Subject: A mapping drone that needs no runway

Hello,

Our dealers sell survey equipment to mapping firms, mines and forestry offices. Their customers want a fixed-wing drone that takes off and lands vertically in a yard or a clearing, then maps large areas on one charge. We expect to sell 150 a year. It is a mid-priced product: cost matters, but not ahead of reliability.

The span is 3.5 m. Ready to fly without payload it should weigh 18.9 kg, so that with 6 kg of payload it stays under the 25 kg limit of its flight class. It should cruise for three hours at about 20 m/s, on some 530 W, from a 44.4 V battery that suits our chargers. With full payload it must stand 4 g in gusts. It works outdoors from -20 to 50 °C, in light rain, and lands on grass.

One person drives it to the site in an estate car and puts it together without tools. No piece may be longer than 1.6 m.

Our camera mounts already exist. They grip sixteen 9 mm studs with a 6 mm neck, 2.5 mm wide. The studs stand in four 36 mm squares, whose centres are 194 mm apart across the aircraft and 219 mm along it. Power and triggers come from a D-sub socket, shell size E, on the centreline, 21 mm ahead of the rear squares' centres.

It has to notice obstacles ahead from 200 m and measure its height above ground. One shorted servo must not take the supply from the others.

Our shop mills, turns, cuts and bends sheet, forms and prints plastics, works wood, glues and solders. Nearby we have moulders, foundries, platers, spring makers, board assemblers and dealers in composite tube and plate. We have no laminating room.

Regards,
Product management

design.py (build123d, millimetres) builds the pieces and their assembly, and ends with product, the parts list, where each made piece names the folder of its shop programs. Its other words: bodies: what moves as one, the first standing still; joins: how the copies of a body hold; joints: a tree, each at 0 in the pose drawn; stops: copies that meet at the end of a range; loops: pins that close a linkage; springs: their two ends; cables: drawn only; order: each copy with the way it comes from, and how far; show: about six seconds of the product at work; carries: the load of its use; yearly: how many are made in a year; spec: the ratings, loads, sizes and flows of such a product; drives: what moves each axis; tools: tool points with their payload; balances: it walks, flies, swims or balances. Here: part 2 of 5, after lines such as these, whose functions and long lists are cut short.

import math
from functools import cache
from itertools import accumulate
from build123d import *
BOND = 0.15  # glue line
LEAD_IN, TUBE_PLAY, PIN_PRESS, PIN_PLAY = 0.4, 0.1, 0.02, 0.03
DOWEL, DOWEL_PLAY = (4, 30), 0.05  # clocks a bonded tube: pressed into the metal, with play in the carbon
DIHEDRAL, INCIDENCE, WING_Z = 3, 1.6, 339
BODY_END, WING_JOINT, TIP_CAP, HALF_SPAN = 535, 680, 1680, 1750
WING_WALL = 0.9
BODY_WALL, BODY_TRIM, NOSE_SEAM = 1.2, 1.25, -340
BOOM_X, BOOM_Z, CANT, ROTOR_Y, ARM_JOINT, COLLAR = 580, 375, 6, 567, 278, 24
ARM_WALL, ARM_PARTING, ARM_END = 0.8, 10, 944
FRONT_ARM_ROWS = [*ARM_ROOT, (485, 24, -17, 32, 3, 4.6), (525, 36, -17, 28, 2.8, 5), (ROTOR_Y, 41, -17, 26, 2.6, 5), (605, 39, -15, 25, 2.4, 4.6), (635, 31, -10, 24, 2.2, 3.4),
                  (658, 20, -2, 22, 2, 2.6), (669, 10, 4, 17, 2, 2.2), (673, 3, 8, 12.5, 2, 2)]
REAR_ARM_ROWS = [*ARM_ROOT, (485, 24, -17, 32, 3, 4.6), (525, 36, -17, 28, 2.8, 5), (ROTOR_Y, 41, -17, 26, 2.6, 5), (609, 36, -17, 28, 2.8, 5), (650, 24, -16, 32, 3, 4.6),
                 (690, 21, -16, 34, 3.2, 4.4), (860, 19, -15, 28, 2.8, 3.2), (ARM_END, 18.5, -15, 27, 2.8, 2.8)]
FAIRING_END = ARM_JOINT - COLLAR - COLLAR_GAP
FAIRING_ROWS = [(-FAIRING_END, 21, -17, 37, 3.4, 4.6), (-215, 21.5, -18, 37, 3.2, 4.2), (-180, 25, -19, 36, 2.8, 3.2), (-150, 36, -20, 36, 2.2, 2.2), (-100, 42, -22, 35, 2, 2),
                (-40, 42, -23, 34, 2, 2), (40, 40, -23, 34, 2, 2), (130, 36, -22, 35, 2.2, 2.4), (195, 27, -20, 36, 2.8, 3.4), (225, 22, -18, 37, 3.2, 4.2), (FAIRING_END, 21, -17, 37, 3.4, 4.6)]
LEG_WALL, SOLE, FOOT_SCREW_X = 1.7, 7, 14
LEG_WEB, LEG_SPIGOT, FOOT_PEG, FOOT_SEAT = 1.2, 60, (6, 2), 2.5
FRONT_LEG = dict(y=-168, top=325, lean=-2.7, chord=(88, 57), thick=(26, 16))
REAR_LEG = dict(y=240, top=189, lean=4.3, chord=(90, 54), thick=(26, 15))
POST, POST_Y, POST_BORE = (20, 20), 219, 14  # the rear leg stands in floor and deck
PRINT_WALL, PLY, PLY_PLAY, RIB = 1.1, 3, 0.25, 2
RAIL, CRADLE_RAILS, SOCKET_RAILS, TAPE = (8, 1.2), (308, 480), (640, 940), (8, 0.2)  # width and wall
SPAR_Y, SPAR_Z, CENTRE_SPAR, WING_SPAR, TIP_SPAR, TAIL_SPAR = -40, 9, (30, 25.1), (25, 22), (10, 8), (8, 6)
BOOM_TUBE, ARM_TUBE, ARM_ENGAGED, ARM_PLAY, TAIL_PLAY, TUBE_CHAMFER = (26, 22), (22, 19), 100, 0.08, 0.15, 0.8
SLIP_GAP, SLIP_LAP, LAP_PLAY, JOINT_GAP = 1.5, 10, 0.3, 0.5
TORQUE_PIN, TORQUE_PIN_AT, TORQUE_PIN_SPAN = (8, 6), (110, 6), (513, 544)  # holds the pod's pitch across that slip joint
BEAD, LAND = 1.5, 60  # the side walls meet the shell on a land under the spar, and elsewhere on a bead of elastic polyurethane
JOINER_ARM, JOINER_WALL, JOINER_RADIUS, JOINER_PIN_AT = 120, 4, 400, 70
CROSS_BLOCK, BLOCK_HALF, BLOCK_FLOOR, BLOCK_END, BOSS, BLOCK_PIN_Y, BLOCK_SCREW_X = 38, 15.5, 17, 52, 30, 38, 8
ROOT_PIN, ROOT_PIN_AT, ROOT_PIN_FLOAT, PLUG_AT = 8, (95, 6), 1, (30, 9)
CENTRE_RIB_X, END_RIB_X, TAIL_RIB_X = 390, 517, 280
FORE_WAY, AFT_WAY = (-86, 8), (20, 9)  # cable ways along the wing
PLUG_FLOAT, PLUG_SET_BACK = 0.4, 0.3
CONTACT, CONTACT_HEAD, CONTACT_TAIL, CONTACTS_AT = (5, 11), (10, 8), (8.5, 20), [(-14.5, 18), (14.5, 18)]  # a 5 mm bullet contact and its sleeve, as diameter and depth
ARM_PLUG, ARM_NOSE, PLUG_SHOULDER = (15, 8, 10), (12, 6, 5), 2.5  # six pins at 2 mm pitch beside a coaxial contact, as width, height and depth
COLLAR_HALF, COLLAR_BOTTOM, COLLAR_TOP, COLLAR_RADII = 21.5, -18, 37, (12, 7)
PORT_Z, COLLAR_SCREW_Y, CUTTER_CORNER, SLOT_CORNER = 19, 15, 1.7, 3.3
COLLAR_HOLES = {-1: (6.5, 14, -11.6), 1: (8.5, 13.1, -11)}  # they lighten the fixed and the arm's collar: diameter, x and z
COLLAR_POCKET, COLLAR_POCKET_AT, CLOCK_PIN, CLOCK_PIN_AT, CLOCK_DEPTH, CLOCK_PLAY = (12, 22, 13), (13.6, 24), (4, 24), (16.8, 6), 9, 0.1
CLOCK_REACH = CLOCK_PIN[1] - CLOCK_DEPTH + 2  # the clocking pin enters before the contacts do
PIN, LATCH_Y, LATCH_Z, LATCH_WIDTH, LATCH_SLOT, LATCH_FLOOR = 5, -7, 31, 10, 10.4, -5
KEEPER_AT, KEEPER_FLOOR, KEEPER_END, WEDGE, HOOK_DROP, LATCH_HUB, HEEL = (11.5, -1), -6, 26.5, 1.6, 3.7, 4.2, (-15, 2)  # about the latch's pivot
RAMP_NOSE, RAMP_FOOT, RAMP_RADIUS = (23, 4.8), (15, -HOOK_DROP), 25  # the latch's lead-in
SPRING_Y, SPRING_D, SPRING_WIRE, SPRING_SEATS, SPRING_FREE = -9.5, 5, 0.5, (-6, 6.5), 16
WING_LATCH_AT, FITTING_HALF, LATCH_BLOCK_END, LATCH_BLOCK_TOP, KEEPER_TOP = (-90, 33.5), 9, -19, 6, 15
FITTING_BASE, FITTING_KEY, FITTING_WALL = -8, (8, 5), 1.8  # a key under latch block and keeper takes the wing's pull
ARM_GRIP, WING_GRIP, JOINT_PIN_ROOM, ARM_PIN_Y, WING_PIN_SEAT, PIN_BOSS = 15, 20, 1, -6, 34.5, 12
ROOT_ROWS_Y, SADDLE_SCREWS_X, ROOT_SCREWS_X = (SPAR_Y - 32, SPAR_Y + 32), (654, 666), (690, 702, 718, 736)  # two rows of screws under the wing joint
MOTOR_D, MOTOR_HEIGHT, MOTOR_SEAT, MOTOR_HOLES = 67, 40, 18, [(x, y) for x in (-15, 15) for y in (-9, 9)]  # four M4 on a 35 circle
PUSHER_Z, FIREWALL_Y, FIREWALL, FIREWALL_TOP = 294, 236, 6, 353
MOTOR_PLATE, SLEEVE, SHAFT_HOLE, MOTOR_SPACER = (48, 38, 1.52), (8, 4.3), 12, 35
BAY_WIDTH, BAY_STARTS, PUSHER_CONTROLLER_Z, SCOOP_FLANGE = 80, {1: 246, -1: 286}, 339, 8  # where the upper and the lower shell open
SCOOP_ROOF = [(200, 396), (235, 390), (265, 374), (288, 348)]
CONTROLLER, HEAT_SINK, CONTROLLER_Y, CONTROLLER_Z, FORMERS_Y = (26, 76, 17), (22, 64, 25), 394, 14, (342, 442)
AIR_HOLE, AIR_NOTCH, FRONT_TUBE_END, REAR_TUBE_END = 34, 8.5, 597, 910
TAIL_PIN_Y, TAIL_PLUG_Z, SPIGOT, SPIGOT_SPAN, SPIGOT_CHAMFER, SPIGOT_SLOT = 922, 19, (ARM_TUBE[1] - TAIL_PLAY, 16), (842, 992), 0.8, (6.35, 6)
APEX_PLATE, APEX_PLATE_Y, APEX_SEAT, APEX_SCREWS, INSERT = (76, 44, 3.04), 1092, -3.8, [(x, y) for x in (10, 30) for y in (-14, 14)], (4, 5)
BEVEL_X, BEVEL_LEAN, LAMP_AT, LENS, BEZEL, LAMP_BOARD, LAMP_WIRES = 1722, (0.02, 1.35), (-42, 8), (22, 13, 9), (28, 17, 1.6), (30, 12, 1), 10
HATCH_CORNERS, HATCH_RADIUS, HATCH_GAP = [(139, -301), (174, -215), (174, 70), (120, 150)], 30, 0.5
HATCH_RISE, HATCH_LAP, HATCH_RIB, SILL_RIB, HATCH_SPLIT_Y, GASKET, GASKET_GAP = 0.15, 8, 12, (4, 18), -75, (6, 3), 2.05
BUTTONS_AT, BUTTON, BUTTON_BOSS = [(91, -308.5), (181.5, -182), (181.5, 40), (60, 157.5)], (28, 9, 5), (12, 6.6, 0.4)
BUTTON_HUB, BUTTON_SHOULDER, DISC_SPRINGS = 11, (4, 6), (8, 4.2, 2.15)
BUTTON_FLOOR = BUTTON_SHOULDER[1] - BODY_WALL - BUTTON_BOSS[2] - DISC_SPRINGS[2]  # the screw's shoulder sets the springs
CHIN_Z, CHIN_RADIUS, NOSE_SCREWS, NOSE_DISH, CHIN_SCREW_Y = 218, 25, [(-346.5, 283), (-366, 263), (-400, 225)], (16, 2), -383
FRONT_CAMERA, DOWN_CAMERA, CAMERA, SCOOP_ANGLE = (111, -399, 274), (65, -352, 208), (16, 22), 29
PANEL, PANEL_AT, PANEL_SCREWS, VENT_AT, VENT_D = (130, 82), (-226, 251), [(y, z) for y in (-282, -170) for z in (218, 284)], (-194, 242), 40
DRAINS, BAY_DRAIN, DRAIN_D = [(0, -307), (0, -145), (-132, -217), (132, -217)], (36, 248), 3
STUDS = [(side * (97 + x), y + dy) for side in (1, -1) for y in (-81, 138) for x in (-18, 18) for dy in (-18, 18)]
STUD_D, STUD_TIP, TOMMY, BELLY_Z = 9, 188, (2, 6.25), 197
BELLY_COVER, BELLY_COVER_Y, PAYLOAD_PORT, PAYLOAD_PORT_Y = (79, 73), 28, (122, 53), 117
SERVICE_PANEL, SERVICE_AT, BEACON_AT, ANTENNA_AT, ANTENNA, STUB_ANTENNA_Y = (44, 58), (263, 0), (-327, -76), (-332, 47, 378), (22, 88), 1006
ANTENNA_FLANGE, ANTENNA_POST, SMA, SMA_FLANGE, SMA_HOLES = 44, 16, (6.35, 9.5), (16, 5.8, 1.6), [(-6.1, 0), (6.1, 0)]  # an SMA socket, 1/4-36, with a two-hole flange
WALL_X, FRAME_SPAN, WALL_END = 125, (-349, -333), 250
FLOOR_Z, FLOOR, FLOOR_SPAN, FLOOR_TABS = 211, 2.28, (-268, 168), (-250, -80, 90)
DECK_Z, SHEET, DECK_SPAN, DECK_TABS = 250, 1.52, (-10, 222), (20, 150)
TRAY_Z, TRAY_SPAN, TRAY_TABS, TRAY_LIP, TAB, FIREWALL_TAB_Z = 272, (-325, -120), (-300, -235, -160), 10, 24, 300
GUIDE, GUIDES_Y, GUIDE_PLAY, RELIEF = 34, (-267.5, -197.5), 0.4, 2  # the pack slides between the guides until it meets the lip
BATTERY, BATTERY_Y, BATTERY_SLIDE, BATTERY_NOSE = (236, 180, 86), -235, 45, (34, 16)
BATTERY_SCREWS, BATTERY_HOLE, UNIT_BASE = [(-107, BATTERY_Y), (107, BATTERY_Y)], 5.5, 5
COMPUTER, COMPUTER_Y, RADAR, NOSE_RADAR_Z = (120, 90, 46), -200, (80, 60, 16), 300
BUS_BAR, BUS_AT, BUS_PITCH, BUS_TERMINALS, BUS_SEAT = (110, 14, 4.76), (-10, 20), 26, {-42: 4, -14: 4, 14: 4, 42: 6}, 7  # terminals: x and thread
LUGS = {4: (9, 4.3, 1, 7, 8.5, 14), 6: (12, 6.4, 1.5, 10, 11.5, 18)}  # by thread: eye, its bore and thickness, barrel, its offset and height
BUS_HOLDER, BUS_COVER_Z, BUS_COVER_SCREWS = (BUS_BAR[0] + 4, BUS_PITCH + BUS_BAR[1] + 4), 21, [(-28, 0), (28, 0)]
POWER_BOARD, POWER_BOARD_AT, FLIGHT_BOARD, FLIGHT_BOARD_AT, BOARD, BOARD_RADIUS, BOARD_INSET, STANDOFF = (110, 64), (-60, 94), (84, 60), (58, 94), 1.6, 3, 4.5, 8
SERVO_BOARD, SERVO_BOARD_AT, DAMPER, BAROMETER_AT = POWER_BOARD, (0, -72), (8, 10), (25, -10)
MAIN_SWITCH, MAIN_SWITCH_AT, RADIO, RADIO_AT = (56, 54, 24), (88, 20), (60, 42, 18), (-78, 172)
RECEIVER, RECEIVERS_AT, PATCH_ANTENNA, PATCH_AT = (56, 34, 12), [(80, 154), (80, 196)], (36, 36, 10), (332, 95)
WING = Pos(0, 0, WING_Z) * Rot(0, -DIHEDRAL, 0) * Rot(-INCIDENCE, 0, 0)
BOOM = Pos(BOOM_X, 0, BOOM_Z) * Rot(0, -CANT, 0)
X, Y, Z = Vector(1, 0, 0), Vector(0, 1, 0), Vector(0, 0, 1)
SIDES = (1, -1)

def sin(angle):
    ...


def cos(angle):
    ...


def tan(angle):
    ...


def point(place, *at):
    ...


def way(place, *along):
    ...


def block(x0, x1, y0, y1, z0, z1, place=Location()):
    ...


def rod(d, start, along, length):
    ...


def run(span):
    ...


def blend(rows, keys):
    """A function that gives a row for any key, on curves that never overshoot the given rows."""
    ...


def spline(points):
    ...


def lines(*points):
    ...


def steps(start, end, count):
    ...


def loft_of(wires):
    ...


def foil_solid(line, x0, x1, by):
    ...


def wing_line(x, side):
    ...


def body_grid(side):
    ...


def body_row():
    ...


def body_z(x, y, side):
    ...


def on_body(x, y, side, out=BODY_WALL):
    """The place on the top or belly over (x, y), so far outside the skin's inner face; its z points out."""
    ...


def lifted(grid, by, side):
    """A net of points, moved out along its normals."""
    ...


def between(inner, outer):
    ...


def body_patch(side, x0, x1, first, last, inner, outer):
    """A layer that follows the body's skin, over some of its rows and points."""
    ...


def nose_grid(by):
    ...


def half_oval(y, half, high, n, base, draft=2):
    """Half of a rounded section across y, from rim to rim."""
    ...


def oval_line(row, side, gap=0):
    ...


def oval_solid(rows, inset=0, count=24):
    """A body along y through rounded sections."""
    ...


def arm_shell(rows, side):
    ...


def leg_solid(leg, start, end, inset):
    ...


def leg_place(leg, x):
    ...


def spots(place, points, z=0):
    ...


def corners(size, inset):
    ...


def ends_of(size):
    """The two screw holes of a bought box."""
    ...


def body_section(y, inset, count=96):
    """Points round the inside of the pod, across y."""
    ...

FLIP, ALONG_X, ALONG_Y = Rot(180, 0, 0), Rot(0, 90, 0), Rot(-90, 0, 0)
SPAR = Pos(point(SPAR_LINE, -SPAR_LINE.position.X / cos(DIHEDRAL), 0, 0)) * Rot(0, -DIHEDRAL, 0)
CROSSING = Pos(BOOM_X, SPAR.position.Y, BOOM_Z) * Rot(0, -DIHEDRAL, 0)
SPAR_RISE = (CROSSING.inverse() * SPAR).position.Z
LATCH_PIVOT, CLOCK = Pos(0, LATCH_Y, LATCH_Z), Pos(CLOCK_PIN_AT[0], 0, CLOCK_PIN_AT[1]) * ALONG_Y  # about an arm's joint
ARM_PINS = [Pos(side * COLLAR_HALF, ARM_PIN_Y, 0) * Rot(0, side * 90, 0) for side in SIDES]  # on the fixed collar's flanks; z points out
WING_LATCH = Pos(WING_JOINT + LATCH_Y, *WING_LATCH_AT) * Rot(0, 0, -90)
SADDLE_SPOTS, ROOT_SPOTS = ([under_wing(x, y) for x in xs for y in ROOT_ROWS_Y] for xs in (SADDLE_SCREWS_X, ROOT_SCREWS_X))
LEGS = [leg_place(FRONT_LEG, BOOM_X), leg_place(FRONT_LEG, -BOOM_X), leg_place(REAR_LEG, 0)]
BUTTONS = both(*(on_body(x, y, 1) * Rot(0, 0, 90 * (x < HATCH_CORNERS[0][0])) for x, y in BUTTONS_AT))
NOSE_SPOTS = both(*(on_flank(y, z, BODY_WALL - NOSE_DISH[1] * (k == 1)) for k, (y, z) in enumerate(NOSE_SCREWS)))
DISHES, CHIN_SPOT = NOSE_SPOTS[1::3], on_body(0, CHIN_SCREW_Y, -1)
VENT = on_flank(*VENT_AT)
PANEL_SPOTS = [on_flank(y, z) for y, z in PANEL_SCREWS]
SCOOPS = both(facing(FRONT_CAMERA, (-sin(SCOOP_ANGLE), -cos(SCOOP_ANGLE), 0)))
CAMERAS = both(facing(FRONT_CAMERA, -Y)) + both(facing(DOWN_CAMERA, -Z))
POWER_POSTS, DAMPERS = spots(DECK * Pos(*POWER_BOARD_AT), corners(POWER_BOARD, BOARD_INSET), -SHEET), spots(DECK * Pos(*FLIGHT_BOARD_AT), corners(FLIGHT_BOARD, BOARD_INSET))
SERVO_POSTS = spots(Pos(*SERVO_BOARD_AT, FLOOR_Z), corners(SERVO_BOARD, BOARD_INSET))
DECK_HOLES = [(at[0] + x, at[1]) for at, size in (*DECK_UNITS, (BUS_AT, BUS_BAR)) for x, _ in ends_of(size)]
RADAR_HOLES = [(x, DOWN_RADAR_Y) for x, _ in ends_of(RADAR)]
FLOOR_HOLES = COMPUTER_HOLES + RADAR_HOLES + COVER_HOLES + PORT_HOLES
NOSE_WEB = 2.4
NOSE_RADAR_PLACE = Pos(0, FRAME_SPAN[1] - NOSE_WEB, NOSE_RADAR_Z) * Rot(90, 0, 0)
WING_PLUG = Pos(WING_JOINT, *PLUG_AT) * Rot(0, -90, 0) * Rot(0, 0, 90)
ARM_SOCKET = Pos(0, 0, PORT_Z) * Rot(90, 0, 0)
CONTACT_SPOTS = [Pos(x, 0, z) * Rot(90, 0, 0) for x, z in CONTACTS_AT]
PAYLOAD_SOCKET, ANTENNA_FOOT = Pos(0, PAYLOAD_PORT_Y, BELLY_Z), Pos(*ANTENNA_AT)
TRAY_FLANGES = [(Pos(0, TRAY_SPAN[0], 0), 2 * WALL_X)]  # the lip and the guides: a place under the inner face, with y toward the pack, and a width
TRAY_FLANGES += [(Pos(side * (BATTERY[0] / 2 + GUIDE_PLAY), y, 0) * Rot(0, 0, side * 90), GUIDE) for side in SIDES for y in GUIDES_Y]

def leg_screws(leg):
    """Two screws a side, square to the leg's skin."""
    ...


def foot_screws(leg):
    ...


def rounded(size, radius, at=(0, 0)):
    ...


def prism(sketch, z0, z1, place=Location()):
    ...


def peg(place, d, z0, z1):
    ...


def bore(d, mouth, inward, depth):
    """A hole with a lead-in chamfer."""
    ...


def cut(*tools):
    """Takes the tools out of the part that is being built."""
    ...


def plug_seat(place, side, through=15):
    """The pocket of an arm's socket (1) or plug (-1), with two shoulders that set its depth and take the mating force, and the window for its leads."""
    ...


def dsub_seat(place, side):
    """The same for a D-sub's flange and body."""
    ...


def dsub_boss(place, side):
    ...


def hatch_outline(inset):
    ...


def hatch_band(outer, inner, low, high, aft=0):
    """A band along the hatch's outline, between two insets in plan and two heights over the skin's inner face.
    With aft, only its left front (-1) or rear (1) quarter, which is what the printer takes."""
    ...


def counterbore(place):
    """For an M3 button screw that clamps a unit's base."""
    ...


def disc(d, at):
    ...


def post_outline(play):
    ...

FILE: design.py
def make_air_scoop():
    """Its mouth faces the wind behind the hatch. Rain that comes in stays behind the firewall, and drains there."""
    def pod(by):
        return loft_of([Wire([spline(line), *lines(line[-1], line[0])]) for line in lifted(body_grid(1), BODY_WALL + by, 1) if abs(line[0].X) < 70])

    def hood(wall, rows):
        return loft_of([rounded((BAY_WIDTH + 2 * wall, top + 1.4 * wall - 325), 5 + wall, (0, (top + 1.4 * wall + 325) / 2)).wire().moved(Plane.XZ.offset(-y).location) for y, top in rows])
    span = (SCOOP_ROOF[0][0] + 1, SCOOP_ROOF[-1][0] - 1)
    with BuildPart() as part:
        add([hood(PRINT_WALL, SCOOP_ROOF), pod(0.2 + PRINT_WALL)])
        add(prism(rounded((BAY_WIDTH + 2 * SCOOP_FLANGE, run(span)), 4, (0, sum(span) / 2)), 300, 420), mode=Mode.INTERSECT)
        cut(hood(0, SCOOP_ROOF), pod(0.2))
    return part.part


def make_antenna_mount():
    """A well for the antenna's foot and its socket, bonded under the upper skin."""
    rows = (ANTENNA_AT[0] - 45, ANTENNA_AT[0] + 45, 14, 27)
    with BuildPart() as part:
        add(body_patch(1, *rows, -1.4, -0.2) & peg(ANTENNA_FOOT, ANTENNA_FLANGE, -10, 20))
        add(body_patch(-1, *rows, -1.4, -0.2) & peg(ANTENNA_FOOT, ANTENNA_POST + 8, -50, 0))
        add([peg(ANTENNA_FOOT, ANTENNA[0] + 3.4, -1.5, 12) - body_patch(1, *rows, -0.8, 12), peg(ANTENNA_FOOT, ANTENNA_POST + 3, -6.5, 0)])
        add(peg(ANTENNA_FOOT, ANTENNA_POST, -38, 0) - body_patch(-1, *rows, -0.8, 12))
        cut(peg(ANTENNA_FOOT, ANTENNA[0] + 0.4, 0, 20), peg(ANTENNA_FOOT, ANTENNA_POST - 2.4, -50, -6.5), peg(ANTENNA_FOOT, 5, -7, 0))
        cut(prism(rounded((18, 7), 3, (17, 0)), 0, 10, ANTENNA_FOOT * ALONG_X), *(peg(place, 1.7, -6, 0) for place in spots(ANTENNA_FOOT, SMA_HOLES)))
    return part.part


def make_hatch():
    with BuildPart() as part:
        add(body_patch(1, -215, 215, 3, 27, HATCH_RISE, HATCH_RISE + BODY_WALL))
        add(prism(hatch_outline(0), 300, 450), mode=Mode.INTERSECT)
    return part.part


def sill(aft):
    """Glued under the shell round the hatch: a flange with the buttons' bosses, the gasket's ledge, and a rib that takes a hand's weight or a knock from the battery."""
    buttons, ledge = [place for place in BUTTONS if place.position.X > 0 and aft * (place.position.Y - HATCH_SPLIT_Y) > 0], HATCH_RISE - GASKET_GAP
    with BuildPart() as part:
        add(hatch_band(-13, -1.2, -1.4, -0.2, aft))
        add(hatch_band(-HATCH_GAP - SILL_RIB[0], -HATCH_GAP, -SILL_RIB[1], -0.6, aft))
        add(hatch_band(-0.9, HATCH_LAP, ledge - 1.3, ledge, aft))
        add([peg(place, 8, -BODY_WALL - 8, -BODY_WALL - 0.8) for place in buttons])
        cut(*(peg(place, d, -BODY_WALL - depth, 0) for place in buttons for d, depth in ((INSERT[0] + 0.1, INSERT[1]), (3.2, 10))))
    return part.part


def hatch_rim(aft):
    """Glued under the hatch: its rib locates the hatch in the sill, and holds it down on the gasket between the buttons."""
    with BuildPart() as part:
        add(hatch_band(HATCH_LAP + 1.4, HATCH_LAP + 9, HATCH_RISE - 1.4, HATCH_RISE - 0.2, aft))
        add(hatch_band(HATCH_LAP + 0.7, HATCH_LAP + 2.2, -HATCH_RIB, HATCH_RISE - 0.6, aft))
    return part.part


@cache
def make_left_front_sill():
    return sill(-1)


@cache
def make_left_rear_sill():
    return sill(1)


@cache
def make_left_front_rim():
    return hatch_rim(-1)


@cache
def make_left_rear_rim():
    return hatch_rim(1)


def make_turn_button():
    with BuildPart() as part:
        with BuildSketch():
            RectangleRounded(*BUTTON[:2], 2.5)
            Circle(BUTTON_HUB / 2)
        extrude(amount=BUTTON[2])
        chamfer(part.faces().sort_by(Axis.Z)[-1].edges(), 0.4)
        chamfer(part.faces().sort_by(Axis.Z)[0].edges(), 1)  # the ramp that presses the hatch down
        extrude(rounded(BUTTON_BOSS, 2), -BUTTON_BOSS[2])  # it turns on this pad, which keeps it from rocking
        with Locations((0, 0, BUTTON[2])):
            CounterBoreHole(BUTTON_SHOULDER[0] / 2 + 0.12, DISC_SPRINGS[0] / 2 + 0.2, BUTTON[2] - BUTTON_FLOOR)
    return part.part


@cache
def make_left_vent_panel():
    side = Plane.YZ.location
    with BuildPart() as part:
        add(body_patch(-1, 125, 215, 1, 17, BODY_WALL + 0.2, BODY_WALL + 1.4))
        add(prism(rounded(PANEL, 7, PANEL_AT), 100, 250, side), mode=Mode.INTERSECT)
        cut(*(prism(rounded((4.5, 34), 2, (VENT_AT[0] + 10 * (k - 1.5), VENT_AT[1])), 100, 250, side) for k in range(4)), *(peg(place, 2.5, -2, 4) for place in PANEL_SPOTS))
    return part.part


@cache
def make_left_vent_doubler():  # glued inside the shell, it takes the panel's screws
    side = Plane.YZ.location
    with BuildPart() as part:
        add(body_patch(-1, 125, 215, 1, 17, -2, -0.2))
        add(prism(rounded(PANEL, 7, PANEL_AT), 100, 250, side), mode=Mode.INTERSECT)
        add([peg(place, 6, -BODY_WALL - 7, -BODY_WALL - 0.8) for place in PANEL_SPOTS])
        cut(*(peg(place, 1.7, -10, 0) for place in PANEL_SPOTS), peg(VENT, VENT_D + 1, -9, 4))
    return part.part


@cache
def nose_skin():
    return between(nose_grid(0), nose_grid(BODY_WALL)).split(Plane.XZ.offset(0.3 - NOSE_SEAM), Keep.TOP)


def chin_zone(more):
    centre = (NOSE_SEAM - CHIN_RADIUS - 2, CHIN_Z + CHIN_RADIUS)
    with BuildSketch() as sketch:
        with Locations((-400, CHIN_Z - 25 + more)):
            Rectangle(200, 50)
        with Locations((centre[0], CHIN_Z - 1)):
            Rectangle(60, CHIN_RADIUS - 4 + more, align=(Align.MIN, Align.MIN))
        with Locations(centre):
            Circle(CHIN_RADIUS - more, mode=Mode.SUBTRACT)
    return prism(sketch.sketch, -200, 200, Plane.YZ.location)


@cache
def nose_room(by):
    return loft_of([Wire([spline(line), *lines(line[-1], line[0])]) for line in nose_grid(by)])


def camera_sleeves(places, d, start):
    """Tubes that run from the nose's skin in to each camera."""
    return [peg(place, d, start, 70) & nose_room(BODY_WALL / 2) for place in places]


def scoop_fans(height, start):
    """What lies between each front camera's line of sight and its scoop, so that the two make one smooth groove."""
    fans = []
    for side in SIDES:
        with BuildSketch() as fan:
            Polygon(*((-side * r * sin(angle), -r * cos(angle)) for r, angle in ((start, 0), (70, 0), (70, SCOOP_ANGLE), (start, SCOOP_ANGLE))[::-side]), align=None)
        fans.append(prism(fan.sketch, -height / 2, height / 2, Pos(side * FRONT_CAMERA[0], *FRONT_CAMERA[1:])))
    return fans


def make_nose_cover():
    with BuildPart() as part:
        add(nose_skin())
        cut(chin_zone(0.3))
        add(camera_sleeves(CAMERAS[:2], CAMERA[0] + 3, -12) + camera_sleeves(SCOOPS, CAMERA[0] + 2, 1) + [fan & nose_room(BODY_WALL / 2) for fan in scoop_fans(CAMERA[0] + 1.6, 2)])
        cut(*(peg(place, CAMERA[0] + 0.3, -14, 60) for place in CAMERAS[:2]), *(peg(place, CAMERA[0] - 1, 3, 80) for place in SCOOPS), *scoop_fans(CAMERA[0] - 1.3, 4))
        dish, depth = NOSE_DISH
        add([Solid.make_cone(dish / 2 - 2, dish / 2 + 1.5, depth + 0.5, Plane(place * Pos(0, 0, -BODY_WALL))) & nose_room(BODY_WALL / 2) for place in DISHES])
        cut(*(Solid.make_cone(dish / 2 - 3, dish / 2 + 1.5, 1.5 * depth, Plane(place)) for place in DISHES), *(peg(place, 2.5, -2, 2) for place in NOSE_SPOTS))
    return part.part


def make_nose_frame():
    """The chin, with the ring behind it that joins pod and nose. The ring is glued to the shells and the side walls."""
    front, back = FRAME_SPAN
    ring = lambda y, inset: Wire([Edge.make_spline([Vector(x, y, z) for x, z in body_section(y, inset)], periodic=True)])
    with BuildPart() as part:
        add(loft_of([ring(y, 0.3) for y in (front, (front + back) / 2, back)]))
        cut(loft_of([ring(y, 2.6) for y in (front - 1, (front + back) / 2, back - NOSE_WEB)]))
        windows = [rounded((2 * WALL_X - 14, 62), 20, (0, NOSE_RADAR_Z + side * 48)) for side in SIDES]
        cut(*(prism(window, -1 - back, 8 - back, Plane.XZ.location) for window in windows))
        add(between(nose_grid(-0.8), nose_grid(BODY_WALL)).split(Plane.XZ.offset(0.3 - NOSE_SEAM), Keep.TOP) & chin_zone(0))
        add(camera_sleeves(CAMERAS[2:], CAMERA[0] + 3, -12))
        cut(*(peg(place, CAMERA[0] + 0.3, -30, 60) for place in CAMERAS[2:]))
        for place in NOSE_SPOTS:
            tip = point(place, 0, 0, -8)
            add(peg(place, 7, -12, -BODY_WALL - 0.1) & nose_room(-0.1))
            if tip.Y < front - 5:  # a strut ties the boss to the chin or the ring
                foot = Vector(tip.X - math.copysign(6, tip.X), tip.Y + 16, CHIN_Z - 10) if tip.Z < CHIN_Z + CHIN_RADIUS else Vector(tip.X + math.copysign(13, tip.X), back - 1, tip.Z - 8)
                add(rod(6.5, tip, foot - tip, (foot - tip).length) & nose_room(-0.5))
        add(peg(CHIN_SPOT, 6, -8, -1))  # its screw closes the nose's drain
        cut(block(-200, 200, back, back + 20, 150, 450), peg(CHIN_SPOT, 1.7, -9, 1), *(peg(place, 1.7, -7.5, 0) for place in NOSE_SPOTS))
        cut(*(peg(place, 3.4, -5, 1) for place in spots(NOSE_RADAR_PLACE, ends_of(RADAR))))
    return part.part


def spar_z(x):
    return SPAR.position.Z + x * tan(DIHEDRAL)


def body_edge(x0, x1, ys, side):
    """Where a plate that stands between x0 and x1 meets the top or belly."""
    return [(y, side * (min(side * on.position.Z + (on.position.Y - y) * side * way(on, 0, 0, 1).Y / way(on, 0, 0, 1).Z for on in (on_body(x, y, side, -0.2) for x in (x0, x1))))) for y in ys]


def side_wall_sketch():
    """Seen from the left: y along, z up."""
    front, top = FRAME_SPAN[1], spar_z(WALL_X) + 24
    with BuildSketch() as sketch:
        with BuildLine():
            runs = ((front, SPAR_Y - LAND / 2 - 3, BEAD), (SPAR_Y - LAND / 2, SPAR_Y + LAND / 2, 0), (SPAR_Y + LAND / 2 + 3, WALL_END, BEAD))
            fore, land, aft = (Spline(*((y, z + bead) for y, z in body_edge(WALL_X, WALL_X + PLY, steps(y0, y1, 18), -1))) for y0, y1, bead in runs)
            Line(fore @ 1, land @ 0), Line(land @ 1, aft @ 0)
            Polyline(aft @ 1, (WALL_END, 335), (120, 335), (SPAR_Y + 25, top), (SPAR_Y - 25, top), (-130, 350), (front, 350), fore @ 0)
        make_face()
        with Locations((SPAR.position.Y, spar_z(WALL_X + PLY / 2))):
            Circle(CENTRE_SPAR[0] / 2 + 0.15, mode=Mode.SUBTRACT)
        for size, at in (((150, 36), (-170, 243)), ((56, 36), (-288, 244)), ((226, 48), (-202, 312)), ((200, 52), (104, 294)), ((130, 18), (65, 232)), ((54, 92), (-44, 276))):
            add(rounded(size, 8, at), mode=Mode.SUBTRACT)
        for ys, z, thick in ((FLOOR_TABS, FLOOR_Z, FLOOR), (DECK_TABS, DECK_Z, SHEET), (TRAY_TABS, TRAY_Z, SHEET)):
            with Locations(*((y, z + thick / 2) for y in ys)):
                Rectangle(TAB + 2 * PLY_PLAY, max(thick + 2 * PLY_PLAY, 2.2), mode=Mode.SUBTRACT)
        with Locations((FIREWALL_Y + FIREWALL / 2, FIREWALL_TAB_Z)):
            Rectangle(FIREWALL + 2 * PLY_PLAY, TAB + 2 * PLY_PLAY, mode=Mode.SUBTRACT)
    return sketch.sketch


def plate(sketch, thickness):
    with BuildPart() as part:
        extrude(sketch, thickness, dir=Z)
    return part.part


def make_side_wall():
    return plate(side_wall_sketch(), PLY)


def make_firewall():
    y = FIREWALL_Y + FIREWALL
    with BuildSketch() as sketch:
        with BuildLine():
            keel = Spline(*((x, body_z(x, y, -1) + 0.05 / -way(on_body(x, y, -1), 0, 0, 1).Z) for x in steps(-WALL_X, WALL_X, 24)))
            Polyline(keel @ 1, (WALL_X, FIREWALL_TOP - 4), (WALL_X - 25, FIREWALL_TOP), (25 - WALL_X, FIREWALL_TOP), (-WALL_X, FIREWALL_TOP - 4), keel @ 0)
        make_face()
        with Locations((0, FIREWALL_TAB_Z)):
            Rectangle(2 * (WALL_X + PLY), TAB)
        for side in SIDES:
            add(rounded((74, 102), 16, (side * 76, PUSHER_Z - 7)), mode=Mode.SUBTRACT)  # for the leads, and for the pod's air on its way out
        with Locations((0, PUSHER_Z)):
            Circle(SHAFT_HOLE / 2, mode=Mode.SUBTRACT)
            with Locations(*MOTOR_HOLES):
                Circle(SLEEVE[0] / 2 + 0.1, mode=Mode.SUBTRACT)
    return plate(sketch.sketch, FIREWALL)


def make_motor_plate():  # one on each face of the firewall: the pusher's screws clamp them on sleeves, and so don't crush the plywood
    return drilled(rounded(MOTOR_PLATE, 12), MOTOR_PLATE[2], [((0, 0), SHAFT_HOLE), *((at, 4.5) for at in MOTOR_HOLES)])


def body_rib(x, holes):
    """It is bonded to the shells, and slides on the spar. holes: size, and place in the wing's section."""
    row = body_row()(x + RIB)
    ys = [row[1] + 1.5 + (row[3] - row[1] - 30) * (1 - cos(90 * k / 24)) for k in range(25)]
    upper, lower = (body_edge(x, x + RIB, ys, side) for side in SIDES)
    with BuildSketch() as sketch:
        with BuildLine():
            Spline(*upper), Line(upper[-1], lower[-1]), Spline(*lower), Line(lower[0], upper[0])
        make_face()
        with Locations((SPAR.position.Y, spar_z(x + RIB / 2))):
            Circle(CENTRE_SPAR[0] / 2 + 0.2, mode=Mode.SUBTRACT)
        for size, (y, z) in holes:
            at = tuple(point(WING, (x + RIB / 2 + z * sin(DIHEDRAL)) / cos(DIHEDRAL), y, z))[1:]
            add(rounded(size, 7, at) if isinstance(size, tuple) else disc(size, at), mode=Mode.SUBTRACT)
    return plate(sketch.sketch, RIB)


def make_centre_rib():
    return body_rib(CENTRE_RIB_X, [((46, 27), (FORE_WAY[0], 7)), ((46, 27), (AFT_WAY[0], 8)), ((46, 16), (76, 7))])


def make_end_rib():  # closes the shells at the slip joint, and takes the torque pin
    return body_rib(END_RIB_X, [((46, 25), FORE_WAY), ((22, 18), AFT_WAY), (TORQUE_PIN[0] + LAP_PLAY, TORQUE_PIN_AT)])


def shelf(span, tabs, windows, tongue=0):
    """A plate between the side walls, with tabs through them. Its tongue, of that half width at the root, holds the rear leg's post and butts on the firewall."""
    with BuildSketch() as sketch:
        with Locations((0, sum(span) / 2)):
            Rectangle(2 * WALL_X, span[1] - span[0])
        with Locations(*((0, y) for y in tabs)):
            Rectangle(2 * (WALL_X + PLY), TAB)
        if tongue:
            Polygon((-tongue, span[1]), (tongue, span[1]), (POST[0], FIREWALL_Y - BOND), (-POST[0], FIREWALL_Y - BOND), align=None)
            add(post_outline(BOND), mode=Mode.SUBTRACT)
        for size, at in windows:
            add(rounded(size, 6, at), mode=Mode.SUBTRACT)
    return sketch.sketch


def drilled(sketch, thickness, holes):
    with BuildPart() as part:
        extrude(sketch, thickness)
        for size in sorted({d for _, d in holes}):
            with Locations(*((*at, thickness) for at, d in holes if d == size)):
                Hole(size / 2)
    return part.part


def plan(places):
    return [tuple(place.position)[:2] for place in places]


def make_floor():
    windows = [((88, 132), (0, -190)), ((86, 76), (0, -72)), ((48, 118), (0, 37)), ((76, 46), (0, 130)), ((40, 32), (0, 183))]
    windows += [(size, (side * x, y)) for side in SIDES for size, x, y in (((54, 144), 87, -184), ((72, 142), 78, 35), ((24, 26), 97, -81), ((24, 26), 97, 138))]
    with BuildSketch() as sketch:
        add(shelf(FLOOR_SPAN, FLOOR_TABS, windows, 56))
        for x, y in RADAR_HOLES:  # two prongs carry the altimeter, and leave its face free
            add(rounded((14, FLOOR_SPAN[0] - y + 16), 3, (x, (FLOOR_SPAN[0] + y) / 2)))
    holes = [(at, 3) for at in FLOOR_HOLES] + [(at, 5.4) for at in STUDS] + [(at, 4.2) for at in plan(SERVO_POSTS)]
    return drilled(sketch.sketch, FLOOR, holes)


def deck_holes():
    return DECK_HOLES + plan(POWER_POSTS + DAMPERS)


def make_deck():
    windows = [((104, 40), POWER_BOARD_AT), ((88, 36), FLIGHT_BOARD_AT), ((86, 60), (1, 167)), ((36, 44), (-96, 24))]
    windows += [((76, 32), BUS_AT), ((24, 36), MAIN_SWITCH_AT), ((28, 60), RADIO_AT), *(((24, 32), at) for at in RECEIVERS_AT)]
    return drilled(shelf(DECK_SPAN, DECK_TABS, windows, 34), SHEET, [(at, 4.2) for at in deck_holes()])


def tray_flat():
    """What stays flat, with a notch and two reliefs at each guide."""
    with BuildSketch() as sketch:
        add(shelf((TRAY_SPAN[0] + SHEET, TRAY_SPAN[1]), TRAY_TABS, [((194, 174), (0, BATTERY_Y + 13))]))
        for place, width in TRAY_FLANGES[1:]:
            with Locations(place * Pos(0, SHEET)):
                Rectangle(width + 2 * RELIEF, 20, align=(Align.CENTER, Align.MAX), mode=Mode.SUBTRACT)
                with GridLocations(width + RELIEF, 0, 2, 1):
                    Rectangle(RELIEF, 2 * RELIEF, mode=Mode.SUBTRACT)
    return sketch.sketch


def tray_flange(width):
    with BuildPart() as part:
        with BuildSketch(Plane.YZ), Locations((SHEET, 2 * SHEET)):
            Circle(2 * SHEET)
            Circle(SHEET, mode=Mode.SUBTRACT)
            Rectangle(10, 10, align=(Align.MAX, Align.MAX), mode=Mode.INTERSECT)
            with Locations((-2 * SHEET, 0)):
                Rectangle(SHEET, TRAY_LIP, align=(Align.MIN, Align.MIN))
        extrude(amount=width / 2, both=True)
    return part.part


def make_battery_tray():
    """Lip and guides set the pack over its nuts to 0.8, which the screws' pilot points and the play in its holes take up."""
    with BuildPart() as part:
        add(drilled(tray_flat(), SHEET, [(at, 5.4) for at in BATTERY_SCREWS]))
        add([tray_flange(width).moved(place) for place, width in TRAY_FLANGES])
    return part.part


def make_payload_stud():
    with BuildPart() as part:
        with BuildSketch(Plane.XZ):
            Polygon(*stud_profile(), align=None)
        revolve(axis=Axis.Z)
        cut(rod(TOMMY[0], (-STUD_D, 0, STUD_TIP - FLOOR_Z + TOMMY[1]), X, 2 * STUD_D))  # for a tommy bar, below the belly
    return part.part

def stud_profile():
    tip, r = STUD_TIP - FLOOR_Z, STUD_D / 2
    return [(0, tip), (1.5, tip), (r, tip + 4), (r, tip + 5), (3, tip + 5), (3, tip + 7.5), (r, tip + 7.5), (r, 0), (1.5, 0), (1.5, 1.1), (2, 1.1), (2, 5.5), (1.5, 6), (0, 6)]


def belly_tub(size, rim):
    """It lies flush in the belly, and two screws hold it under the floor."""
    height = FLOOR_Z - BELLY_Z
    with BuildPart() as part:
        extrude(rounded(size, 4), rim)
        cut(prism(rounded([v - 2.4 for v in size], 2.8), 1.2, height))
        add([peg(place, 10, 1, height) for place in spots(Location(), ends_of(size))])
        cut(*(tool for place in spots(Location(), ends_of(size), height) for tool in counterbore(place * FLIP)))
    return part.part


def make_belly_cover():
    return belly_tub(BELLY_COVER, 5)


def make_payload_port():
    with BuildPart() as part:
        add([belly_tub(PAYLOAD_PORT, FLOOR_Z - BELLY_Z), dsub_boss(Location(), 1)])
        cut(*dsub_seat(Location(), 1))
    return part.part


def make_bus_holder():
    with BuildPart() as part:
        extrude(rounded(BUS_HOLDER, 2), BUS_SEAT + 2)
        for side in SIDES:
            bar = Pos(0, side * BUS_PITCH / 2, 0)
            cut(prism(rounded([v + 0.4 for v in BUS_BAR], 1), BUS_SEAT, 20, bar), prism(rounded((BUS_BAR[0] - 8, 8), 3), 1.5, 20, bar))
        add([block(-42, 42, -0.8, 0.8, 1, BUS_COVER_Z), *(peg(place, 6, 1, BUS_COVER_Z) for place in spots(Location(), BUS_COVER_SCREWS))])  # a barrier between the poles
        cut(*(peg(place, 1.7, BUS_COVER_Z - 7, BUS_COVER_Z) for place in spots(Location(), BUS_COVER_SCREWS)), *(tool for place in spots(Location(), ends_of(BUS_BAR)) for tool in counterbore(place)))
    return part.part


def make_bus_cover():
    with BuildPart() as part:
        add(prism(rounded(BUS_HOLDER, 2), BUS_SEAT + 2.2, BUS_COVER_Z + PRINT_WALL))
        cut(prism(rounded([v - 2 * PRINT_WALL for v in BUS_HOLDER], 1), 0, BUS_COVER_Z), *(peg(place, 2.5, 0, 30) for place in spots(Location(), BUS_COVER_SCREWS)))
        for x, thread in BUS_TERMINALS.items():  # notches for the lugs' sleeved barrels
            barrel, offset = LUGS[thread][3:5]
            cut(*(prism(rounded((barrel + 1, barrel + 9), barrel / 2, (x, side * (BUS_PITCH / 2 + offset + 4))), 0, 30) for side in SIDES))
    return part.part


def make_bus_bar():
    return drilled(rounded(BUS_BAR, 1.5), BUS_BAR[2], [((x, 0), thread) for x, thread in BUS_TERMINALS.items()])


def bare_board(size):
    return drilled(rounded(size, BOARD_RADIUS), BOARD, [(at, 3.2) for at in corners(size, BOARD_INSET)])


def make_power_board():
    return bare_board(POWER_BOARD)


def make_servo_board():
    return bare_board(SERVO_BOARD)


def make_flight_board():
    return bare_board(FLIGHT_BOARD)


def make_red_lamp_board():
    return plate(rounded((LAMP_BOARD[1], LAMP_BOARD[0]), BOARD_RADIUS), LAMP_BOARD[2])


def make_green_lamp_board():
    return make_red_lamp_board()


# Spar, boom fairings and legs


def joiner_path():
    tangent = JOINER_RADIUS * tan(DIHEDRAL)
    at = lambda s: Vector(s * cos(DIHEDRAL), 0, abs(s) * sin(DIHEDRAL))
    return at(-JOINER_ARM), at(-tangent), at(tangent), at(JOINER_ARM)


def joiner_pins():
    return [Vector(side * JOINER_PIN_AT * cos(DIHEDRAL), 0, JOINER_PIN_AT * sin(DIHEDRAL)) for side in SIDES]


def make_dihedral_joiner():
    a, b, c, d = joiner_path()
    with BuildPart() as part:
        with BuildLine():
            Line(a, b), TangentArc(b, c, tangent=b - a), Line(c, d)
        with BuildSketch(Plane(a, z_dir=b - a)):
            Circle(WING_SPAR[0] / 2)
            Circle(WING_SPAR[0] / 2 - JOINER_WALL, mode=Mode.SUBTRACT)
        sweep()
        cut(*(rod(DOWEL[0] - PIN_PRESS, at - Y * 20, Y, 40) for at in joiner_pins()))
    return part.part


BLOCK_PINS = [Pos(0, side * BLOCK_PIN_Y, 0) * Rot(0, DIHEDRAL - CANT, 0) for side in SIDES]
BLOCK_SCREWS = [Pos(side * BLOCK_SCREW_X, 0, SPAR_RISE + CROSS_BLOCK / 2) for side in SIDES]


def make_cross_block():
    """Two screws reach into the spar's wall and a pin goes through each boom tube, so that station, pitch and cant are set before the glue cures."""
    half = CROSS_BLOCK / 2
    with BuildPart() as part:
        add(block(-BLOCK_HALF, BLOCK_HALF, -half, half, -BLOCK_HALF, SPAR_RISE + half))
        add(rod(BOSS, (0, -BLOCK_END, 0), Y, 2 * BLOCK_END))
        cut(bore(CENTRE_SPAR[0] + TUBE_PLAY, (-BLOCK_HALF, 0, SPAR_RISE), X, 40), *(bore(BOOM_TUBE[0] + TUBE_PLAY, Y * side * BLOCK_END, -Y * side, BLOCK_END - BLOCK_FLOOR) for side in SIDES))
        cut(*(peg(place, DOWEL[0] - PIN_PRESS, -20, 20) for place in BLOCK_PINS), *(peg(place, 3, -10, 0) for place in BLOCK_SCREWS), peg(Location(), PIN + JOINT_PIN_ROOM, SPAR_RISE, 30))
    return part.part


SADDLE = Pos(point(WING, sum(SADDLE_SCREWS_X) / 2, SPAR_Y, SPAR_Z)) * Rot(0, -DIHEDRAL, 0)


def make_spar_saddle():
    """Ties the halves of the boom's fairing together, on the four inboard screws under the wing joint, and slides on the spar's end."""
    half, reach, under = run(SADDLE_SCREWS_X) / 2 + 4, run(ROOT_ROWS_Y) / 2 + 4, -18.6
    with BuildPart() as part:
        add([spanwise(CENTRE_SPAR[0] + 4, (0, 0), -half, half), block(-half, half, -reach, reach, under, under + 3)])
        add([block(-half, half, side * (reach - 4) - 4, side * (reach - 4) + 4, under, under + 7) for side in SIDES])
        cut(spanwise(CENTRE_SPAR[0] + 0.3, (0, 0), -20, 20), *(peg(Pos(x, y, 0), 1.7, under, 0) for x, y in corners((2 * half, 2 * reach), 4)))
    return part.part


def stub_solid(leg, rows, inset):
    """A leg's section, flaring upward: rows of height, added chord and added thickness."""
    wires = []
    for up, chord, thick in rows:
        a, b = (half_oval(-up, (leg["chord"][0] + chord) / 2 - inset, side * ((leg["thick"][0] + thick) / 2 - inset), 2.3, 0, 0) for side in SIDES)
        wires.append(Wire([spline(a), spline(b)]))
    return loft_of(wires)


def leg_spigot(leg):
    """Hollow, with a web along it and a strut across it at each pair of screws."""
    struts = [rod(9, (point(spot, 0, 0, -6).X, spot.position.Y, -15), Z, 30) for spot in leg_screws(leg)]
    with BuildPart() as part:
        add(leg_solid(leg, -2, LEG_SPIGOT, LEG_WALL + 0.2))
        cut(leg_solid(leg, 1.5, LEG_SPIGOT + 1, LEG_WALL + 2.2) - [block(-0.8, 0.8, 0, LEG_SPIGOT + 2, -15, 15), *struts])
        cut(rod(6, (0, -3, 0), Y, 9), *(peg(turn * spot, 2.2, -10.5, 0) for turn in (Location(), Rot(0, 180, 0)) for spot in leg_screws(leg)))
    return part.part


def latch_slot(place):
    return [block(-LATCH_SLOT / 2, LATCH_SLOT / 2, -20, 8, LATCH_FLOOR, 20, place), peg(place * Pos(0, SPRING_Y, 0), SPRING_D + 0.5, SPRING_SEATS[0], 0)]


def keeper_outline(end):
    return rounded((LATCH_SLOT, end), SLOT_CORNER, (0, end / 2))


def keeper_pin(place):
    return place * Pos(0, *KEEPER_AT) * ALONG_X


def fitting_outline(top, end):
    """The side of latch block or keeper, about the latch's pivot: its upper corners, from the joint plane to its far end, and the key under that end."""
    key_y, key_z = end - math.copysign(FITTING_KEY[0], end), FITTING_BASE - FITTING_KEY[1]
    with BuildSketch() as sketch:
        with BuildLine():
            Polyline(*top, (end, key_z), (key_y, key_z), (key_y, FITTING_BASE), (-LATCH_Y, FITTING_BASE), close=True)
        make_face()
        fillet([v for v in sketch.vertices() if (round(v.X, 1), round(v.Y, 1)) in (*top[1:], (key_y, FITTING_BASE))], SLOT_CORNER)
    return sketch.sketch


def latch_block_outline():
    return fitting_outline([(-LATCH_Y, LATCH_BLOCK_TOP), (-5, LATCH_BLOCK_TOP), (LATCH_BLOCK_END, -1)], LATCH_BLOCK_END)


def keeper_side():
    return fitting_outline([(-LATCH_Y, 9), (16, KEEPER_TOP), (KEEPER_END, 5)], KEEPER_END)


def fitting_room(outline, by):
    """A fitting at its place on the wing, grown all round."""
    with BuildSketch() as sketch:
        add(outline)
        offset(amount=by, kind=Kind.INTERSECTION)
    return prism(sketch.sketch, -FITTING_HALF - by, FITTING_HALF + by, WING_LATCH * Plane.YZ.location)


def make_latch_block():
    """Block and keeper butt on each other as the wing's only stop, and each has its pin in a hole that is reamed in one set-up with that face:
    the pins' distance holds to 0.1, whatever the printed seats do."""
    with BuildPart() as part:
        with BuildSketch(Plane.YZ):
            add(latch_block_outline())
            Circle((PIN - PIN_PRESS) / 2, mode=Mode.SUBTRACT)
        extrude(amount=FITTING_HALF, both=True)
        cut(*latch_slot(Location()))
    return part.part


def pin_slot(d, x0, x1):
    """The incidence pin floats along the chord, so that only the spar sets the wing's place."""
    with BuildSketch() as sketch, Locations(ROOT_PIN_AT):
        SlotCenterToCenter(ROOT_PIN_FLOAT, d)
    return prism(sketch.sketch, x0, x1, Plane.YZ.location)


def collar_windows():
    """In a fairing's end: one slides on the boom's tube, and one passes the leads above it."""
    return [disc(BOOM_TUBE[0] + 0.3, (0, 0)), rounded((2 * CONTACTS_AT[1][0] + 7, ARM_PLUG[1]), 3, (0, -PORT_Z))]


@cache
def fairing():
    """The wing from the body's end to the wing joint, with the boom's fairing and the front leg's stub."""
    boom, leg, level = WING.inverse() * BOOM, WING.inverse() * LEGS[0], WING.inverse()
    flare = [(0, 0, 0), (10, 1, 1), (20, 6, 4), (30, 16, 11), (40, 22, 14), (50, 14, 4)]
    inboard, outboard, lap, end = BODY_END + SLIP_GAP, WING_JOINT - JOINT_GAP, BODY_END - SLIP_LAP, FAIRING_END - 3
    bulkhead = (FRONT_LEG["y"] + 5, FRONT_LEG["y"] + 10)  # takes the leg's load to the boom's tube
    with BuildPart() as part:
        add(foil_solid(wing_line, lap, outboard, WING_WALL))
        cut(block(0, inboard, -300, 300, 200, 500, level))
        add(oval_solid(FAIRING_ROWS).moved(boom))
        add(stub_solid(FRONT_LEG, flare, 0).moved(leg))
        add(foil_solid(wing_line, lap, BODY_END + 4.5, WING_WALL - BODY_WALL - LAP_PLAY))
        cut(foil_solid(wing_line, BODY_END + 5, outboard - 2.4, WING_WALL - PRINT_WALL))
        cut(oval_solid([(-end, *FAIRING_ROWS[0][1:]), *FAIRING_ROWS[1:-1], (end, *FAIRING_ROWS[-1][1:])], PRINT_WALL + 0.1).moved(boom))
        cut(stub_solid(FRONT_LEG, [(3, 0, 0), *flare[1:]], 1.6).moved(leg))
        cut(foil_solid(wing_line, lap - 2, BODY_END + 2.5, -1.7) - block(lap - 3, BODY_END + 3, TORQUE_PIN_AT[0] - 1, TORQUE_PIN_AT[0] + 1, -20, 40))
        add(leg_spigot(FRONT_LEG).moved(leg))
        add(block(-12.2, 12.2, *bulkhead, FRONT_LEG["top"] + 2 - BOOM_Z, 0, level * Pos(BOOM_X, 0, BOOM_Z)))
        add(block(-50, 50, *bulkhead, -30, 15.5, level * Pos(BOOM_X, 0, BOOM_Z)) & oval_solid(FAIRING_ROWS, PRINT_WALL / 2).moved(boom))
        add(block(-12, 12, -CROSS_BLOCK / 2, CROSS_BLOCK / 2, -30, -BLOCK_HALF - BOND, level * CROSSING) & oval_solid(FAIRING_ROWS, PRINT_WALL / 2).moved(boom))  # the one pad that is bonded
        add(fitting_room(latch_block_outline(), FITTING_WALL) & foil_solid(wing_line, WING_JOINT - 40, outboard - 1, WING_WALL - PRINT_WALL / 2))
        add([pin_slot(ROOT_PIN + 4, WING_JOINT - 22, WING_JOINT - 1), dsub_boss(WING_PLUG, 1), spanwise(TORQUE_PIN[0] + 4, TORQUE_PIN_AT, lap, TORQUE_PIN_SPAN[1] + 1.2)])
        cut(fitting_room(latch_block_outline(), BOND), pin_slot(ROOT_PIN + 0.25, WING_JOINT - 24, WING_JOINT + 6), *dsub_seat(WING_PLUG, 1), spanwise(TORQUE_PIN[0] + BOND, TORQUE_PIN_AT, *TORQUE_PIN_SPAN))
        cut(*(peg(place, 2.6, -2, 1) for place in SADDLE_SPOTS))
        add(peg(level * CROSSING, PIN_BOSS, SPAR_RISE + CROSS_BLOCK / 2 + 2.5, WING_PIN_SEAT))  # the wing's ball-lock pin rests on it
        cut(peg(level * CROSSING, PIN + JOINT_PIN_ROOM, 20, 40))
        cut(rod(CENTRE_SPAR[0] + 0.3, (BODY_END - 20, SPAR_Y, SPAR_Z), X, 200), peg(boom * ALONG_Y, BOOM_TUBE[0] + 0.3, -200, -130), rod(6, point(leg, 0, 5, 0), way(leg, 0, -1, 0), 10))
        cut(*(prism(rounded((width, 20), 8, at), BODY_END - 5, BODY_END + 8, Plane.YZ.location) for width, at in ((46, FORE_WAY), (26, AFT_WAY))))
        for turn in (Location(), Rot(0, 0, 180)):
            cut(*(prism(window, -5, 1, boom * turn * Pos(0, FAIRING_END, 0) * ALONG_Y) for window in collar_windows()))
    return part.part


@cache
def make_left_front_fairing():
    with BuildPart() as part:
        add(fairing())
        split(bisect_by=Plane.XZ.offset(-SPAR_Y + BOND / 2), keep=Keep.TOP)
    return part.part


@cache
def make_left_rear_fairing():
    with BuildPart() as part:
        add(fairing())
        split(bisect_by=Plane.XZ.offset(-SPAR_Y - BOND / 2), keep=Keep.BOTTOM)
    return part.part


def make_rear_leg_stub():
    belly = [line for line in lifted(body_grid(-1), BODY_WALL + 0.2, -1) if abs(line[0].X) < 60]
    flare = [(15, 2, 2), (30, 5, 6), (45, 10, 10), (60, 14, 14), (75, 16, 16)]
    with BuildPart() as part:
        add(stub_solid(REAR_LEG, [(0, 0, 0), *flare], 0))
        cut(stub_solid(REAR_LEG, [(1.5, 0, 0), *flare], 2.2) & block(-50, 50, POST_Y + POST[1] / 2 + 3, 400, 0, 400, LEGS[2].inverse()))  # hollow behind the post, it drains through the leg
        cut(loft_of([Wire([spline(line), *lines(line[-1], line[0])]) for line in belly]).moved(LEGS[2].inverse()))
        add(leg_spigot(REAR_LEG))
        add(prism(post_outline(0), REAR_LEG["top"] + 6, DECK_Z + SHEET - 0.1, LEGS[2].inverse()))
        cut(peg(LEGS[2].inverse() * Pos(0, POST_Y, 0), POST_BORE, FLOOR_Z - 4, DECK_Z + 5), rod(6, (0, -3, 0), Y, 6))
    return part.part


def leg_shell(leg):
    """In one piece, so that no seam takes the spigot's prying. A web keeps its flanks from buckling, and its floor takes the foot's screws."""
    length = leg["top"] - SOLE
    with BuildPart() as part:
        add(leg_solid(leg, 0, length, 0))
        cut(leg_solid(leg, -1, length - 2, LEG_WALL) - block(-LEG_WEB / 2, LEG_WEB / 2, LEG_SPIGOT + 2, length - 8, -20, 20))
        add([peg(spot, 7, -11, -FOOT_SEAT - 1) for spot in foot_screws(leg)])
        cut(*(peg(turn * spot, 3.2, -4, 1) for turn in (Location(), Rot(0, 180, 0)) for spot in leg_screws(leg)))
        cut(*(peg(spot, 2.2, -12, 0) for spot in foot_screws(leg)), rod(FOOT_PEG[0] + 0.3, (0, length - 3, 0), Y, 4))
    return part.part


def foot(leg):
    length = leg["top"] - SOLE
    with BuildPart() as part:
        add(leg_solid(leg, length, length + 15, 0))
        cut(block(-100, 100, -400, 400, -50, 0, leg_place(leg, 0).inverse()))
        add(rod(FOOT_PEG[0], (0, length + 1, 0), -Y, FOOT_PEG[1] + 1))
        cut(rod(DRAIN_D, (0, length - 5, 0), Y, 20), *(peg(spot, d, low, 20) for spot in foot_screws(leg) for d, low in ((3.2, -5), (6.2, 0))))  # the middle hole drains the leg
    return part.part


def make_front_leg():
    return leg_shell(FRONT_LEG)


def make_rear_leg():
    return leg_shell(REAR_LEG)


def make_front_foot():
    return foot(FRONT_LEG)


def make_rear_foot():
    return foot(REAR_LEG)


# Arms


def collar_outline():
    with BuildSketch() as outline:
        with Locations((0, (COLLAR_TOP + COLLAR_BOTTOM) / 2)):
            Rectangle(2 * COLLAR_HALF, COLLAR_TOP - COLLAR_BOTTOM)
        fillet(outline.vertices().group_by(Axis.Y)[0], COLLAR_RADII[0])
        fillet(outline.vertices().group_by(Axis.Y)[-1], COLLAR_RADII[1])
    return outline.sketch


def collar_pockets():
    return [rounded(COLLAR_POCKET, 4, (side * COLLAR_POCKET_AT[0], COLLAR_POCKET_AT[1])) for side in SIDES]


def collar_screws(side):
    """One in each flank, and on the arm's side one from below."""
    flanks = [Pos(x * COLLAR_HALF, side * COLLAR_SCREW_Y, 0) * Rot(0, x * 90, 0) for x in SIDES]
    return flanks + [Pos(0, COLLAR_SCREW_Y, COLLAR_BOTTOM) * FLIP] * (side > 0)


def collar(side, tube_d):
    """A collar on that side of the joint plane."""
    back = Plane.XZ.offset(-side * COLLAR).location
    with BuildPart() as part:
        with BuildSketch(Plane.XZ):
            add(collar_outline())
        extrude(amount=-side * COLLAR)
        cut(bore(tube_d + TUBE_PLAY, Y * side * COLLAR, -Y * side, COLLAR), *plug_seat(ARM_SOCKET, -side, COLLAR))
        cut(*(peg(place, d + 2 * PLUG_FLOAT, *sorted((0, -side * depth))) for place in CONTACT_SPOTS for d, depth in (CONTACT_HEAD, (CONTACT_TAIL[0], COLLAR))))
        d, x, z = COLLAR_HOLES[side]
        cut(*(rod(d, (hand * x, 0, z), Y * side, COLLAR) for hand in SIDES))
        cut(*(prism(pocket, 0, side * COLLAR_POCKET[2], back) for pocket in collar_pockets()), *(peg(place, 3, -12, 0) for place in collar_screws(side)))
    return part.part


def make_fixed_collar():
    with BuildPart() as part:
        add(collar(-1, BOOM_TUBE[0]))
        cut(*latch_slot(LATCH_PIVOT), peg(LATCH_PIVOT * ALONG_X, PIN - PIN_PRESS, -30, 30), peg(CLOCK, CLOCK_PIN[0] + CLOCK_PLAY, -CLOCK_REACH, 0), *(peg(place, PIN + JOINT_PIN_ROOM, -15, 1) for place in ARM_PINS))
    return part.part


def make_arm_collar():
    with BuildPart() as part:
        add(collar(1, ARM_TUBE[0]))
        cut(prism(keeper_outline(KEEPER_END), KEEPER_FLOOR, 20, LATCH_PIVOT), peg(keeper_pin(LATCH_PIVOT), PIN - PIN_PRESS, -30, 30), peg(CLOCK, CLOCK_PIN[0] - PIN_PRESS, 0, CLOCK_DEPTH))
    return part.part


def make_latch():
    """The hook's face is an arc about a point below the pivot: a self-locking wedge of 6.5 degrees, which the spring drives home until the joint has no play.
    It wedges on a pin that is up to 0.23 too near or 0.29 too far. Without the pin it rests on its toe.
    The keeper's pin lifts it by the ramp under its nose, which is convex, so that it grows no steeper as the latch turns."""
    reach, throat, toe = math.dist(KEEPER_AT, (0, -WEDGE)) + PIN / 2, 3.5, 5.5
    face = [(math.sqrt(reach ** 2 - (z + WEDGE) ** 2), z) for z in (-HOOK_DROP, -WEDGE, throat)]
    with BuildPart() as part:
        with BuildSketch(Plane.YZ) as profile:
            with BuildLine():
                Polyline((-LATCH_HUB, 0), (-LATCH_HUB, 5), (-13, 5), (-13, HEEL[1]), HEEL, (-15, 7), (-12.5, 12), (-4, 12), (2, 9), (18, 9), RAMP_NOSE)
                RadiusArc(RAMP_NOSE, RAMP_FOOT, RAMP_RADIUS)
                Line(RAMP_FOOT, face[0])
                ThreePointArc(*face)
                Polyline(face[2], (toe, throat), (toe, -LATCH_HUB), (0, -LATCH_HUB))
                RadiusArc((0, -LATCH_HUB), (-LATCH_HUB, 0), LATCH_HUB)
            make_face()
            fillet([v for v in profile.vertices() if round(v.Y, 1) in (throat, 5)], CUTTER_CORNER)
            fillet([v for v in profile.vertices() if v.Y > 6], 3)
            Circle((PIN + PIN_PLAY) / 2, mode=Mode.SUBTRACT)
        extrude(amount=LATCH_WIDTH / 2, both=True)
        cut(peg(Pos(0, SPRING_Y, 0), SPRING_D + 0.5, -3, SPRING_SEATS[1]))
    return part.part


def make_latch_spring():
    return tube((SPRING_D, SPRING_D - 2 * SPRING_WIRE), SPRING_SEATS[1] - SPRING_SEATS[0])


def air_hole():
    with BuildSketch() as sketch, Locations((0, ROTOR_Y)):
        Circle(AIR_HOLE / 2)
        with Locations(*MOTOR_HOLES):  # notches that pass the motor's screws
            Circle(AIR_NOTCH / 2)
    return sketch.sketch


def arm_openings(rows, side):
    """The controller and the motor lift out through the top."""
    top = [rounded([v + 1 for v in CONTROLLER], 4.5, (0, CONTROLLER_Y)), disc(MOTOR_D + 4, (0, ROTOR_Y))]
    return (top if side > 0 else [air_hole()]) + [disc(PIN + 0.6, (0, TAIL_PIN_Y))] * (rows is REAR_ARM_ROWS)


def arm_cover(rows, side):
    with BuildPart() as part:
        add(arm_shell(rows, side))
        cut(*(prism(opening, -30, 50) for opening in arm_openings(rows, side)))
    return part.part


def make_front_arm_top():
    return arm_cover(FRONT_ARM_ROWS, 1)


def make_front_arm_bottom():
    return arm_cover(FRONT_ARM_ROWS, -1)


def make_rear_arm_top():
    return arm_cover(REAR_ARM_ROWS, 1)


def make_rear_arm_bottom():
    return arm_cover(REAR_ARM_ROWS, -1)


def former(rows, y0, y1, inset):
    row = blend(rows, [r[0] for r in rows])
    section = lambda r: Wire([spline(oval_line((r[0], r[1] - inset, r[2] + inset, r[3] - inset, *r[4:]), side)) for side in SIDES])
    return loft_of([section(row(y0)), section(row(y1))])


def rails(span):
    """Two strips along the inside of an arm's seam, which line up its covers and make their butt a lap."""
    outer, inner = (oval_solid(REAR_ARM_ROWS, ARM_WALL + 0.25 + wall, 36) for wall in (0, RAIL[1]))
    return (block(-50, 50, *span, ARM_PARTING - RAIL[0] / 2, ARM_PARTING + RAIL[0] / 2) & outer) - inner


def lead_notches():
    """In a former, open to its window, so that the tail's leads are laid in."""
    return [prism(rounded((5, 14), 2.4, (side * 15.3, -11.5)), 300, 900, ALONG_Y) for side in SIDES]


def make_controller_cradle():
    with BuildPart() as part:
        add([former(REAR_ARM_ROWS, y - 2, y + 2, ARM_WALL + 0.2) for y in FORMERS_Y])
        add([block(-11, 11, *FORMERS_Y, CONTROLLER_Z - 2, CONTROLLER_Z), *rails(CRADLE_RAILS).solids()])
        cut(peg(ALONG_Y, ARM_TUBE[0] + 0.3, 300, 500), prism(rounded((30, 13), 4, (0, -CONTROLLER_Z - 7)), 300, 500, ALONG_Y), *lead_notches())
    return part.part
